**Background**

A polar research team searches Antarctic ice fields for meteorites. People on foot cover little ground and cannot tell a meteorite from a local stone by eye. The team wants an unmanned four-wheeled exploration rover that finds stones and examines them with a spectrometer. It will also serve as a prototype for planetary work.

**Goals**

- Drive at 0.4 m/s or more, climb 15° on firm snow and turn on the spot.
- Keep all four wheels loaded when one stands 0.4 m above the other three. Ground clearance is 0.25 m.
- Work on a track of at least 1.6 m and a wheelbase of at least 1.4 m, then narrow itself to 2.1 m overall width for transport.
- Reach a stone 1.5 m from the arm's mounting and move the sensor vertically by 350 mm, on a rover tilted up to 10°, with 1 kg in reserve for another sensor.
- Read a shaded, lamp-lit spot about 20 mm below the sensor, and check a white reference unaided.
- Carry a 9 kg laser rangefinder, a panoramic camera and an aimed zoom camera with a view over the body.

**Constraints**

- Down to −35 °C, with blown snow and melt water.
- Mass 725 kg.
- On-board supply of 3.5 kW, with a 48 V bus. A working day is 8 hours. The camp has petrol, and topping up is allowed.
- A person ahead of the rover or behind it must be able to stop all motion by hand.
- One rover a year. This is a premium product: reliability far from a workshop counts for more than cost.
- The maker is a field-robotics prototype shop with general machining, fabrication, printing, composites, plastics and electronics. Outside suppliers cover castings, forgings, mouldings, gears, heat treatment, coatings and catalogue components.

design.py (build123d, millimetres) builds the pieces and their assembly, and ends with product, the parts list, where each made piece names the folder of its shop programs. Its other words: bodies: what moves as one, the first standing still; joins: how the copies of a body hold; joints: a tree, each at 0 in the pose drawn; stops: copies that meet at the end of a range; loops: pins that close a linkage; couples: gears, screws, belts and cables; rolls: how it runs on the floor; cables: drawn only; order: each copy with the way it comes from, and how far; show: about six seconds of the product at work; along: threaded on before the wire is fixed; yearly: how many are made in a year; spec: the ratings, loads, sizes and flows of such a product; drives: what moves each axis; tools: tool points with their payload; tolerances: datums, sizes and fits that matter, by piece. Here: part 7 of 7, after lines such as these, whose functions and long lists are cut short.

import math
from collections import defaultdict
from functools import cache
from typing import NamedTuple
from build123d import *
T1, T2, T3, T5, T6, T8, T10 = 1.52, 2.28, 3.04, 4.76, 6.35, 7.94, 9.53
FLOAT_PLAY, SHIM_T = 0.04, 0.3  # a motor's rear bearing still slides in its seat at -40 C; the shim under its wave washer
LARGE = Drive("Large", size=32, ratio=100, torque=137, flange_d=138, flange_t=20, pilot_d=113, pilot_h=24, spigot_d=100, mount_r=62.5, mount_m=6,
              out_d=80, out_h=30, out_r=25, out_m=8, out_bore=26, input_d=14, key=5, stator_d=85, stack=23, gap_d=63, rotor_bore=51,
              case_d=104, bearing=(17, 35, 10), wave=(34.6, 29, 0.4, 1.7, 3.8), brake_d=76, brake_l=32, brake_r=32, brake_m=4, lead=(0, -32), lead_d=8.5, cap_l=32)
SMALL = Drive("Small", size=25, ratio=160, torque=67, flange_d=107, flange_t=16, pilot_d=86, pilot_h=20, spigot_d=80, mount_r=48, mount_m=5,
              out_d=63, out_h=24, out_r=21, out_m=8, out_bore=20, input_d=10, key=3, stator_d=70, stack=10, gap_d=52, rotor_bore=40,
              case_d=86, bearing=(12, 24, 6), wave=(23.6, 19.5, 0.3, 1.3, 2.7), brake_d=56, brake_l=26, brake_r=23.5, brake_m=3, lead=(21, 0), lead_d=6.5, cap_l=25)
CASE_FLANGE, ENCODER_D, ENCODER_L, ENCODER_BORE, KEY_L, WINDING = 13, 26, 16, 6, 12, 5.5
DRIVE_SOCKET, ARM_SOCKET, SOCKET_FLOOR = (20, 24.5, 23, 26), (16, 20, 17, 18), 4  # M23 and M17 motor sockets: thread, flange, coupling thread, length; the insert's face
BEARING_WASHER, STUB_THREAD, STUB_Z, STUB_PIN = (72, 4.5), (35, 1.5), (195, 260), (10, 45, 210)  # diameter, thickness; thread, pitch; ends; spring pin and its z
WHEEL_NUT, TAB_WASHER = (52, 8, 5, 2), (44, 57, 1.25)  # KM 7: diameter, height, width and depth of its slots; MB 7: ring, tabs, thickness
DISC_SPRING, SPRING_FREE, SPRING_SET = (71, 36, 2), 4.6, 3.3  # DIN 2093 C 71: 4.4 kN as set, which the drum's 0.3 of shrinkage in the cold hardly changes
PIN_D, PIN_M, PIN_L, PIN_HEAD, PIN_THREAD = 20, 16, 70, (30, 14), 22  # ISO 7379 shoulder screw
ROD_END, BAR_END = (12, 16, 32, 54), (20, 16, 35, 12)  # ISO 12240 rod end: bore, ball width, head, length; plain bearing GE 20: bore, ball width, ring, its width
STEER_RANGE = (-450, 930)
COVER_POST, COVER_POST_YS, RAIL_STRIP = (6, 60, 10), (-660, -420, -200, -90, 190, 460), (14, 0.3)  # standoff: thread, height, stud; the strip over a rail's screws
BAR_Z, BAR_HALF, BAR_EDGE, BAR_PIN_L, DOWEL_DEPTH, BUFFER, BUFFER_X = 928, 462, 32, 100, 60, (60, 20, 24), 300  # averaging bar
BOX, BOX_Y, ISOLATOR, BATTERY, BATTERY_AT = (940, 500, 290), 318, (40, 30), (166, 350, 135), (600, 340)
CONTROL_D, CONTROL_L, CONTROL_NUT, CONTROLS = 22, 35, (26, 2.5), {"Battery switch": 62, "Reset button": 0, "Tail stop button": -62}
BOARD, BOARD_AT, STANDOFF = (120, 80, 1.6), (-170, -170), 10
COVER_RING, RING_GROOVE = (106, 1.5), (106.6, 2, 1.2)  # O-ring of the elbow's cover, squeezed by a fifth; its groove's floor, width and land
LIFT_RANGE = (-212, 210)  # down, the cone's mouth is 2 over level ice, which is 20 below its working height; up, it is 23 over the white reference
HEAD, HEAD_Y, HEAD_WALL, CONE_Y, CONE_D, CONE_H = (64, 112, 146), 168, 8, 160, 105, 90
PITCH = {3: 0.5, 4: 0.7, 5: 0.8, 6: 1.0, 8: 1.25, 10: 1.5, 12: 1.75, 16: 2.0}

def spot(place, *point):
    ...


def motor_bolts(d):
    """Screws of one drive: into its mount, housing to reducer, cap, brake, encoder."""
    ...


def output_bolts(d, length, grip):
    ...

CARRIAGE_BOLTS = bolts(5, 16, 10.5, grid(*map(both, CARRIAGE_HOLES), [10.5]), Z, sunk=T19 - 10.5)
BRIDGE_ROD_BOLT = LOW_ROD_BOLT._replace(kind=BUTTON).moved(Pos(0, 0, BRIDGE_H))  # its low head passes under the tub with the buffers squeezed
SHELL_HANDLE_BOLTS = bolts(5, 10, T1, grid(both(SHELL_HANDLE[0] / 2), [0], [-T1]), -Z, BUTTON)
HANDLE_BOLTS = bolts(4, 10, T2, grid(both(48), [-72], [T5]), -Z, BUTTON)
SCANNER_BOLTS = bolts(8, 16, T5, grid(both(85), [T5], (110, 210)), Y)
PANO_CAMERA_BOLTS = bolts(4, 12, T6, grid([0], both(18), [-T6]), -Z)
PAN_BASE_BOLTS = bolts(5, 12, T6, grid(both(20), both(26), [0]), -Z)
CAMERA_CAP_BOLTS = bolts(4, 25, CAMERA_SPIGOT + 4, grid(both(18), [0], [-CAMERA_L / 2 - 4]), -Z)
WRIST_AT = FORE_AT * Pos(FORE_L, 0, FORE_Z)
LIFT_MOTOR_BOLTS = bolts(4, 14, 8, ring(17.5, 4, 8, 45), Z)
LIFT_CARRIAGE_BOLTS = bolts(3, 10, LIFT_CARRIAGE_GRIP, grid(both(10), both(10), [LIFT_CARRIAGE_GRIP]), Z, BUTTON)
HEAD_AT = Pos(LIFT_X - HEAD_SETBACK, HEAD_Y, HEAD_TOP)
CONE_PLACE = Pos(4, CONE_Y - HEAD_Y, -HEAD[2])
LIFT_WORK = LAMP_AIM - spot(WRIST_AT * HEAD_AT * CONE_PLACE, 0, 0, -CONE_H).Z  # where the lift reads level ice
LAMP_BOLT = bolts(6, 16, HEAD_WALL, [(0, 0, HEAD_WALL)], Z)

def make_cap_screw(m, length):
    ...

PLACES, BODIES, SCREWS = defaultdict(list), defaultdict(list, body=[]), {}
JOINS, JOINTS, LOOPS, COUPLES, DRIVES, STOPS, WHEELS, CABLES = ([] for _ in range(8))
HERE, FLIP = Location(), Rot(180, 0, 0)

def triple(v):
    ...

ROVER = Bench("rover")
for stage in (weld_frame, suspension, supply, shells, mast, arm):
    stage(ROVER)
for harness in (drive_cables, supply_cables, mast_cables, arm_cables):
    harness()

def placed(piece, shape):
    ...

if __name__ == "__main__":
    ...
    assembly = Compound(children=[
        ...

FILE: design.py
        *placed("Cap screw M12x45", make_cap_screw(12, 45)),  # Cap screw M12x45
        *placed("Cap screw M12x70", make_cap_screw(12, 70)),  # Cap screw M12x70
        *placed("Cap screw M12x80", make_cap_screw(12, 80)),  # Cap screw M12x80
    ])

PLATE, SHEET, ALLOY, CARBON = "aluminium 6061-T6", "aluminium 5052-H32", "alloy steel 42CrMo4", "steel C45"
DRY_BUSH = ("mild steel strip with sintered bronze and PTFE lining", "tin-plated steel")
BARE, PURPLE, DARK, GREY, WHITE, GOLD, STEEL, BLACK = "aluminium", "#4b4556 paint", "#23252b paint", "#6a6c75 paint", "#f2f1ee paint", "#c8962e anodised", "steel", "black plastic"
PURPLE_ANODISED, DARK_ANODISED = "#4b4556 anodised", "#23252b anodised"
MADE = {  # material and finish: pieces
    (PLATE, BARE): """Large motor housing, Large end shield, Large motor cap, Small motor housing, Small end shield, Small motor cap, Inner bead ring, Drum flange,
        Outer bead ring, Dome clamp, Outer disc, Outer hub, Hub plate, Reducer bracket, Motor bracket, Bracket cap, Air block, Hinge block, Centre block, Carrier cap, Pushrod lug,
        Steering plate, Rack deck, Rod bridge, Keel plate, Tub end, Rear deck, Left rim rail, Right rim rail, Bulkhead, Nose deck, Nose plate, Nose gusset, Mast brace, Air duct, Drain pipe, Rear tub end, Control panel, Tail rib, Deck beam, Gland plate, Panorama rib,
        Target post, Target arm, Boom plate, Tail boom, Axle boss, Averaging boss, Boss plate, Averaging bar, Stop block, Hatch frame, Side frame, Fan ring, Enclosure plate, Mast cheek, Bar cap, Bar saddle, Sensor bar,
        Antenna socket, Mast top, Post truss, Post cap, Panorama housing, Mirror, Pan plate, Arm bracket, Strut, Strut plate, Shoulder barrel, Elbow barrel, Barrel lid,
        Shoulder cover, Elbow cover, Barrel saddle, Yoke top, Yoke foot, Yoke cheek, Tube socket, Upper tube, Fore tube, Tube flange, Elbow neck, Fore block top, Fore block,
        Wrist housing, Wrist cover, Guide spacer, Sensor head, Head cover, Sensor cone, Camera bezel""",
    (PLATE, PURPLE_ANODISED): "Inner link, Outer link, Carrier, Mirrored carrier, Beam, Root block, Bogie post, End block, Outrigger side",
    (PLATE, DARK_ANODISED): "Inner hub, Bead spacer",
    (PLATE, GREY): "Inner disc",
    (PLATE, GOLD): "Hub fitting",
    (PLATE, WHITE): "Camera tube, Camera saddle, Camera back, Guide cover",
    (SHEET, BARE): "Keel belly, Tub, Rear shell, Tail panel, Enclosure cover, Side strip, Front strip, Rack cover, Lower batten, Upper batten",
    (SHEET, DARK): "Drum, Side hood, Scanner plate",
    (SHEET, GREY): "Hub dome",
    (SHEET, PURPLE): "Roof hood",
    (SHEET, WHITE): "Hatch",
    (ALLOY, STEEL): "Large rotor shaft, Small rotor shaft, Axle, Axle stub",
    (ALLOY, "chrome"): "Cross axle",
    (ALLOY, "blackened steel"): "Wheel gear, Wheel pinion, Lift pinion",
    (ALLOY, "nickel"): "Steering shaft, Steering pinion",
    (CARBON, "nickel"): "Rack, Upright",
    ("stainless steel 303", "stainless steel"): "Pushrod, Rod spacer, Pinion washer, Axle sleeve, Bearing washer",
    ("stainless steel 304", "stainless steel"): "Exhaust pipe",
    ("acetal (POM)", "white plastic"): "Lift guide, Pivot washer",
    ("PTFE", "white plastic"): "Target",
    ("foam", "grey plastic"): "Top liner, Front liner, Rear liner, Left liner, Right liner",
    ("acetal (POM)", BLACK): "Cable comb",
    ("ASA", "#f2f1ee plastic"): "Nose shell",
    ("acrylic", "clear"): "Panorama glass, Camera window",
    ("FR4", "green plastic"): "Stop board"}
STANDARD = {"Pushrod nut": "ISO4035 M12", "Lock nut M4": "ISO10511 M4", "Lock nut M6": "ISO7040 M6", "Clinch nut": "CLINCH M5", "Set screw": "ISO4026 M10x12", "Rivet": "RIVET 4x3",
            "Cover ring": "ORING {}x{}".format(*COVER_RING),
            "Large inner ring": "BEARING 6003", "Large outer ring": "BEARING 6003", "Small inner ring": "BEARING 6901", "Small outer ring": "BEARING 6901"}


def male(m, start, end, pitch=None):
    return {"male": True, "d": m, "pitch": pitch or PITCH[m], "from": triple(start), "to": triple(end)}


def female(*thread):
    return {**male(*thread), "male": False}


def tapped(*patterns, at=HERE):
    """The threads of a bought piece that these screws go into."""
    return [{"male": False, "d": b.m, "pitch": PITCH[b.m], "from": triple(spot(at.inverse() * seat, 0, 0, -b.grip)), "to": triple(spot(at.inverse() * seat, 0, 0, -b.length - 2 * PITCH[b.m]))}
            for b in patterns for seat in b.seats]


def sold(name, material, finish, threads=None, **grams):
    """One bought unit; the keywords are its pieces with their masses."""
    pieces = {piece.replace("_", " "): {"bought": name, "material": material, "finish": finish, "grams": mass} for piece, mass in grams.items()}
    for entry, own in zip(pieces.values(), threads or []):
        entry["threads"] = own
    return pieces


def drive_parts(d, grams, motor, brake, preload):
    _, hold, _, _, encoder = motor_bolts(d)
    parts = lambda *names: dict(zip((f"{d.name} {n}" for n in names), grams))
    grams = iter(grams)
    return {**sold(f"strain wave reducer size {d.size}, {d.ratio}:1, {d.torque} N m, with crossed roller bearing", STEEL, STEEL,
                   [tapped(hold), tapped(output_bolts(d, 14 if d is LARGE else 10, 0))], **parts("reducer case", "reducer cup", "wave generator")),
            **sold(f"frameless brushless motor {d.stator_d} x {d.stack}, 48 V, {motor}", STEEL, "copper", **parts("stator", "rotor")),
            **sold(f"spring-applied brake 24 V, {brake}", STEEL, "blackened steel", [tapped(encoder)], **parts("brake body", "brake disc")),
            **sold(f"parallel key DIN 6885 A {d.key} x {d.key} x {KEY_L}", STEEL, STEEL, **parts("key")),
            **sold("wave spring washer for a bearing, {} x {} x {}, {} N at {}, {} high when free".format(*d.wave[:3], preload, *d.wave[3:]), "spring steel", STEEL, **parts("wave washer")),
            **sold(f"shim ring {d.wave[1] - 1} x {d.wave[0]} x {SHIM_T}", STEEL, STEEL, **parts("shim"))}


ORIGIN, PIN_THREADS = (0, 0, 0), [[male(PIN_M, (0, 0, 0), (0, 0, -PIN_THREAD))]]
PLUG_THREAD, PANEL_THREADS = (ARM_SOCKET[2], (0, 0, 7), (0, 0, ARM_SOCKET[3]), 1), [[male(CONTROL_D, ORIGIN, (0, 0, -13), 1)]]
BOUGHT = {
    **drive_parts(LARGE, (1900, 950, 350, 430, 170, 760, 70, 2, 0.9, 0.8), "1.9 N m, 2700 rpm, 14 A", "4 N m, 11 W", 60),
    **drive_parts(SMALL, (950, 420, 130, 160, 65, 330, 30, 1, 0.3, 0.4), "0.75 N m, 3500 rpm, 7 A", "1 N m, 8 W", 30),
    **sold("multi-turn absolute kit encoder 26 mm, 17 bits and 65536 turns, without battery, power and data on two wires", "PA6", BLACK, Encoder_case=10, Encoder_hub=2),
    **sold("sealed circular panel socket M12 x 1, keyed, power and signal", "brass C360", "nickel", [[male(12, ORIGIN, (0, 0, -5), 1)]], Socket=12),
    **sold("sealed M23 hybrid motor socket, M20 x 1.5, keyed, 4 x 30 A, brake and encoder pairs", "brass C360", "nickel", [[male(20, ORIGIN, (0, 0, -5), 1.5)]], Drive_socket=60),
    **sold("sealed M17 hybrid motor socket, M16 x 1.5, keyed, 4 x 16 A, brake and encoder pairs", "brass C360", "nickel", [[male(16, ORIGIN, (0, 0, -5), 1.5), male(*PLUG_THREAD)]], Arm_socket=28),
    **sold("sealed M17 hybrid cable plug for 8 mm cable, keyed, 4 x 16 A, brake and encoder pairs", "brass C360", "nickel", [[female(*PLUG_THREAD)]], Arm_plug=55),
    **sold("sealed circular bulkhead socket, shell size 22, keyed, 4 x 46 A and 4 signal pins", BARE, DARK, Axle_socket=70),
    **sold("studded tubeless flotation tyre 760 x 344", "rubber", "black rubber", Tyre=17500),
    **sold("taper roller bearing 32010 X, 50 x 80 x 20", STEEL, STEEL, Taper_cone=260, Taper_cup=110),
    **sold("radial shaft seal 62 x 85 x 8", "rubber NBR", "black rubber", Axle_seal=36),
    **sold(f"disc spring DIN 2093 C 71, 71 x 36 x 2, {SPRING_FREE} high when free", "spring steel", "blackened steel", Disc_spring=46),
    **sold("slotted bearing lock nut KM 7, DIN 981, M35 x 1.5", STEEL, STEEL, [[female(STUB_THREAD[0], ORIGIN, (0, 0, WHEEL_NUT[1]), STUB_THREAD[1])]], Wheel_nut=70),
    **sold("tab washer MB 7, DIN 5406", STEEL, STEEL, Tab_washer=9),
    **sold("slotted spring pin ISO 8752 10 x 45, heavy duty, 70 kN", "spring steel", STEEL, Stub_pin=16),
    **sold("clamp collar 3 inch, 76.2 x 108 x 22", STEEL, "blackened steel", Pivot_collar=780),
    **sold("button head screw ISO 7380 M12 x 35, class 10.9", STEEL, "blackened steel", [[male(BRIDGE_ROD_BOLT.m, ORIGIN, (0, 0, -BRIDGE_ROD_BOLT.length))]], Button_screw_M12x35=38),
    **sold("stainless shoulder screw ISO 7379 20 x 70, A2-70, ground shoulder", "stainless steel 304", "stainless steel", PIN_THREADS, Hinge_pin=280),
    **sold("stainless shoulder screw ISO 7379 20 x 30, A2-70, ground shoulder", "stainless steel 304", "stainless steel", PIN_THREADS, Yoke_pin=180),
    **sold("flanged composite bush 20 x 23 x 21.5, flange 30", *DRY_BUSH, Hinge_bush=19.62),
    **sold("flanged composite bush 20 x 23 x 16.5, flange 30", *DRY_BUSH, Yoke_bush=15.82),
    **sold("flanged composite bush 25 x 28 x 16.5, flange 35", *DRY_BUSH, Steering_bush=19.35),
    **sold("wrapped composite bush 3 x 3 3/16 x 1 inch", *DRY_BUSH, Pivot_bush=115),
    **sold("hardened and ground stainless thrust washer 20 x 36 x 2", "stainless steel 420", "stainless steel", Hinge_washer=11),
    **sold("hardened dowel pin 12 m6 x 28, ISO 8734", "bearing steel 100Cr6", STEEL, End_dowel=25),
    **sold("hardened dowel pin 12 m6 x 30, ISO 8734", "bearing steel 100Cr6", STEEL, Axle_dowel=27),
    **sold("hardened dowel pin 6 m6 x 16, ISO 8734", "bearing steel 100Cr6", STEEL, Disc_dowel=4),
    **sold("hardened dowel pin 8 m6 x 20, ISO 8734", "bearing steel 100Cr6", STEEL, Outrigger_dowel=8),
    **sold("hardened and hard-chromed shaft 20 f7 x 100", CARBON, "chrome", Averaging_dowel=245),
    **sold("rod end ISO 12240-4 M12", STEEL, STEEL, [[male(12, (ROD_END[2] / 2 + 1, 0, 0), (ROD_END[3], 0, 0))]], Pushrod_eye=70, Pushrod_ball=20),
    **sold("spherical plain bearing ISO 12240-1 GE 20, 20 x 35 x 16", STEEL, STEEL, Post_ring=28, Post_ball=37),
    **sold("hard-chromed profile rail guide size 20 with cover strip, and sealed carriages with scrapers", STEEL, "chrome", [tapped(CARRIAGE_BOLTS)], Carriage=300, Rail=2215, Rail_strip=35),
    **sold("male-female hexagon standoff M6 x 60 + 10, 10 across flats", "brass C360", "nickel",
           [[male(6, ORIGIN, (0, 0, -COVER_POST[2])), female(6, (0, 0, COVER_POST[1]), (0, 0, COVER_POST[1] - 14))]], Cover_post=43),
    **sold("stainless profile rail guide size 12 with one long carriage", STEEL, "stainless steel", [tapped(LIFT_CARRIAGE_BOLTS)], Lift_carriage=54, Lift_rail=305),
    **sold("screw-in tyre valve M8 with sealing ring and cap", "brass C360", "nickel", [[male(8, ORIGIN, (0, 0, -9))]], Tyre_valve=15),
    **sold("cable tie 4.8 x 370", "PA6", BLACK, Upper_tie=2),
    **sold("cable tie 4.8 x 350", "PA6", BLACK, Fore_tie=2),
    **sold("cable tie 4.8 x 200", "PA6", BLACK, Boom_tie=1),
    **sold("sealed cable connector box with an adhesive saddle for tube", "PA6", BLACK, Arm_connector=60),
    **sold("aluminium round spacer M4, 7 x 4", BARE, BARE, Strip_spacer=0.3),
    **sold("aluminium round spacer M4, 7 x 6", BARE, BARE, Side_spacer=0.4),
    **sold("cushioned P-clip 18", STEEL, "stainless steel", Conduit_clip=20),
    **sold("ring bolt M6", STEEL, "stainless steel", [[male(6, ORIGIN, (0, 0, 10))]], Tie_ring=30),
    **sold("polyurethane buffer 60 x 20, 90 Shore A, with M10 stud", "rubber", "black rubber", [[male(10, ORIGIN, (0, 0, -BUFFER[2]))]], Buffer=120),
    **sold("rubber mount 40 x 30, M8 both ends", "rubber", "black rubber", [[female(8, (0, 0, z), (0, 0, z + way * 9.5)) for z, way in ((0, 1), (ISOLATOR[1], -1))]], Isolator=80),
    **sold("bow handle 96 x 30", STEEL, "blackened steel", [tapped(HANDLE_BOLTS)], Hatch_handle=50),
    **sold("bow handle 160 x 45", STEEL, "blackened steel", [tapped(SHELL_HANDLE_BOLTS)], Shell_handle=135),
    **sold("fan 120 x 38, 24 V 6 W, with guard and thermostat", "PA6", BLACK, Fan=300),
    **sold("filter vent 150 x 150 with a spring flap", "ABS", "dark grey plastic", Filter_vent=180),
    **sold("grommet for a 26 mm hole in 3 mm sheet", "rubber EPDM", "black rubber", Deck_grommet=4),
    **sold("grommet for a 26 mm hole in 5 mm sheet", "rubber EPDM", "black rubber", Mains_grommet=4),
    **sold("grommet for a 50 mm hole in 3 mm sheet", "rubber EPDM", "black rubber", Loom_grommet=7),
    **sold("slit membrane grommet for six cables, for a 70 mm hole in 5 mm sheet", "rubber EPDM", "black rubber", Port_grommet=45),
    **sold("slit membrane grommet for five cables, for a 70 mm hole in 5 mm sheet", "rubber EPDM", "black rubber", Arm_grommet=45),
    **sold("grommet for a 12 mm hole in a 3.5 mm wall", "rubber EPDM", "black rubber", Lead_grommet=1),
    **sold("grommet for a 14.5 mm hole in 6 mm plate", "rubber EPDM", "black rubber", Post_grommet=2),
    **sold("tube plug for 38.1 x 3.2", "LDPE", BLACK, Bar_plug=7),
    **sold("tube plug for 76.2 x 6.35", "LDPE", BLACK, Axle_plug=23),
    **sold("hexagon standoff M3 x 10, male and female", "brass C360", "nickel", [[male(3, ORIGIN, (0, 0, -6)), female(3, (0, 0, STANDOFF), (0, 0, STANDOFF - 7))]], Standoff=2),
    **sold("cowled petrol generator set 3.5 kW for building in, serviced from one side, with low tank and fuel pump, filler neck and spill bowl, silencer, blower, electric start and residual current breaker", STEEL, DARK, Generator=48000),
    **sold("sealed rectifier and charger, IP67, 48 V 3 kW with output fuse", BARE, BARE, Rectifier=3500),
    **sold("sealed lead battery 24 V 26 Ah with 80 A fuse", "ABS", "dark grey plastic", Battery=18000),
    **sold("battery isolator switch 48 V 150 A for a 22 mm hole, with key, off, on and start, with ignition and start contacts", "PA6", BLACK, [[male(CONTROL_D, (0, 0, -T3), (0, 0, 10), 1)]], Battery_switch=200),
    **sold("sealed push button 22 mm, momentary, flush, 1 NO", "PA6", "blue plastic", PANEL_THREADS, Reset_button=25),
    **sold("sealed emergency stop button 22 mm, 40 mm head, twist release, 2 NC", "PA6", "red plastic", PANEL_THREADS, Tail_stop_button=45),
    **sold("hex lock nut M22x1, 26 across flats, 2.5 high", "brass C360", "nickel", [[female(CONTROL_D, ORIGIN, (0, 0, CONTROL_NUT[1]), 1)]], Panel_nut=4),
    **sold("VME card cage with real-time computer and motion board, 24 V 150 W", BARE, BARE, Card_cage=11000),
    **sold("rugged computer 24 V 60 W", BARE, DARK, Computer=4500),
    **sold("brushless servo amplifier 48 V, 15 A, 30 A peak", BARE, "#2d4f8f paint", Servo_amplifier=650),
    **sold("three-axis servo amplifier 48 V, 3 x 8 A, 16 A peak", BARE, "#2d4f8f paint", Arm_amplifier=1100),
    **sold("visible and near-infrared spectrometer 24 V 20 W", BARE, DARK, Spectrometer=4000),
    **sold("DC converter 48 V to 24 V 600 W with ten fused outputs", BARE, BARE, Converter=1100),
    **sold("DC contactor 48 V 250 A with mirror contact and precharge resistor, coil 24 V", "PA6", BLACK, Contactor=500),
    **sold("fuse block 58 V 250 A with two bars, ten branch fuses and a return bar", "PA6", BLACK, Fuse_block=600),
    **sold("two-channel safety relay 24 V, category 3, with monitored reset and three force-guided 6 A outputs", "PC", "yellow plastic", Safety_relay=300),
    **sold("differential GPS receiver with gyro compass and inclinometers, 24 V 8 W", BARE, DARK, Navigation_unit=900),
    **sold("radio modem 24 V 10 W", BARE, DARK, Radio_modem=500),
    **sold("flat GPS antenna 90 mm with adhesive pad", "PC", "white plastic", GPS_antenna=150),
    **sold("enclosure heater 48 V 150 W with thermostat and thermal fuse", BARE, BARE, Heater=250),
    **sold("omnidirectional radio antenna", "PC", "dark grey plastic", Rod_antenna=450),
    **sold("whip antenna with M6 stud", STEEL, "blackened steel", [[male(6, ORIGIN, (0, 0, -9))]], Whip_antenna=180),
    **sold("outdoor laser scanner 24 V 20 W", BARE, "#1f6fb4 paint", [tapped(SCANNER_BOLTS)], Scanner=8800, Scanner_window=200),
    **sold("colour camera with lens, 24 V 4 W", BARE, DARK, [tapped(PANO_CAMERA_BOLTS)], Panorama_camera=600),
    **sold("colour camera with zoom lens, 24 V 8 W", BARE, DARK, [tapped(CAMERA_CAP_BOLTS)], Zoom_camera=1300),
    **sold("pan and tilt servo unit with worm gears, 24 V 15 W", BARE, DARK, [tapped(PAN_BASE_BOLTS, at=Pos(0, 0, T6))], Pan_base=650, Pan_head=600, Tilt_platform=150),
    **sold("latching emergency stop button with two normally closed contacts, in its box", "PC", "dark grey plastic", Stop_box=180, Stop_button=40),
    **sold("planetary gear motor 42 mm, 48 V, 3 N m, with brake and encoder", STEEL, "blackened steel", [tapped(LIFT_MOTOR_BOLTS)], Lift_motor=780, Lift_shaft=40),
    **sold("fibre collimator 16 mm", STEEL, "stainless steel", Collimator=40),
    **sold("halogen spot lamp 24 V 20 W", BARE, BARE, [tapped(LAMP_BOLT)], Lamp=180),
    **sold("sealed colour camera 24 V 3 W on a bracket", BARE, BARE, Wrist_camera=650)}
BOUGHT["Scanner window"]["finish"], BOUGHT["Stop button"]["finish"] = "black glass", "red plastic"
BOUGHT["Large wave washer"]["flexible"] = BOUGHT["Small wave washer"]["flexible"] = True

product = {
    "name": "Meteorite search rover",
    "yearly": 1,
    "pieces": {
        **{name: {"folder": name.lower().replace(" ", "_"), "material": material, "finish": finish}
           for (material, finish), names in MADE.items() for name in map(str.strip, names.split(","))},
        **{name: {"bought": size} for name, size in {**SCREWS, **STANDARD}.items()},
        **BOUGHT},
    "bodies": dict(BODIES),
    "joins": JOINS,
    # Outriggers and hinge blocks are screwed up bare, and their dowel holes are drilled and reamed through both pieces; the outer piece's hole is then opened by 0.03, so that it comes off again.
    # The pieces are marked as a set, parted for anodising, and go together again on their dowels.
    "tolerances": {"together": [["Outrigger side", "Root block"], ["Outrigger side", "Bogie post"], ["Outrigger side", "End block"],
                                ["Centre block", "End block"], ["Hinge block", "Beam"], ["Hinge block", "Carrier"], ["Hinge block", "Mirrored carrier"]]},
    "joints": JOINTS,
    "loops": LOOPS,
    "couples": COUPLES,
    "stops": STOPS,
    "drives": DRIVES,
    "rolls": {"along": [0, -1, 0], "wheels": WHEELS},
    "tools": [{"on": "Sensor cone-1", "at": triple(spot(WRIST_AT * HEAD_AT * CONE_PLACE, 0, 0, -CONE_H)), "payload_kg": 1}],
    # Supply: generator 230 V 3.5 kW -> rectifier -> 48 V 60 A bus, buffered by the two 24 V batteries in series, each fused at 80 A, with the key switch between them.
    # The key also starts and stops the engine. The generator's frame is earthed to a stud in the tub; its mains lead carries the rectifier's earth core.
    # Two cables of 35 mm2 take the bus (110 A rated, 220 A peak) to the fuse block. Its first bar feeds the heater (5 A fuse, 0.75 mm2) and the converter (20 A, 4 mm2).
    # Its second bar lies behind two contactors in series, and feeds each amplifier through 25 A and 4 mm2. Six servo amplifiers (30 A peak) feed the wheels through
    # the orange conduits and the steering drives through the black ones (2.5 mm2, 30 A sockets); the arm amplifier (16 A peak) feeds shoulder, elbow and lift along the strut (1 mm2, 16 A sockets).
    # Each of these cables also carries its brake and its absolute encoder, whose signals go to the card cage; no axis needs homing.
    # 24 V 25 A from the converter, each output fused: card cage, computers, spectrometer, navigation unit, radio modem, both fans, scanner, cameras, lamp, safety relay.
    # The rod antenna is the radio modem's; the GPS antenna and the whip, which takes in the base station's corrections, are the navigation unit's.
    # Any red button, on the strut, on the tail's panel or on the tail boom, opens both channels of the safety relay, which watches the contactors' mirror contacts. Only the blue button at the tail
    # resets it; the key has no part in that. Its outputs feed the second contactor, the pan and tilt unit, and the stop board, whose relay holds the first contactor
    # and the 24 V that the card cage passes on to all brakes while the card cage's watchdog and the radio stop close its loop. The card cage stops its watchdog's pulses
    # at every stop and start-up, so a reset only readies the drives: they go live when the operator, standing clear, releases them by radio. The computers run on.
    "cables": CABLES,
    "order": ROVER.steps,
    "show": [{"move": {"left steering": STEER_RANGE[1], "right steering": STEER_RANGE[1], "lift": 120}, "seconds": 1.2},
             {"move": {"left steering": 0, "right steering": 0, "camera pan": -25, "camera tilt": -25}, "seconds": 1.2},
             {"move": {"roll": 400, "camera pan": 10, "camera tilt": 0}, "seconds": 1},
             {"move": {"lift": LIFT_RANGE[1]}, "seconds": 0.6},
             {"move": {"shoulder": -21, "elbow": 60}, "seconds": 1},
             {"move": {"shoulder": 55, "elbow": -60}, "seconds": 1.4},
             {"move": {"lift": round(LIFT_WORK)}, "seconds": 0.8},
             {"move": {"lift": 0, "shoulder": 0, "elbow": 0}, "seconds": 1}],
    "spec": {"grams": 725000, "volts": 48, "watts": 3500, "hot": {"Heater-1": 80, "Exhaust pipe-1": 350, "Generator-1": 70}},
}
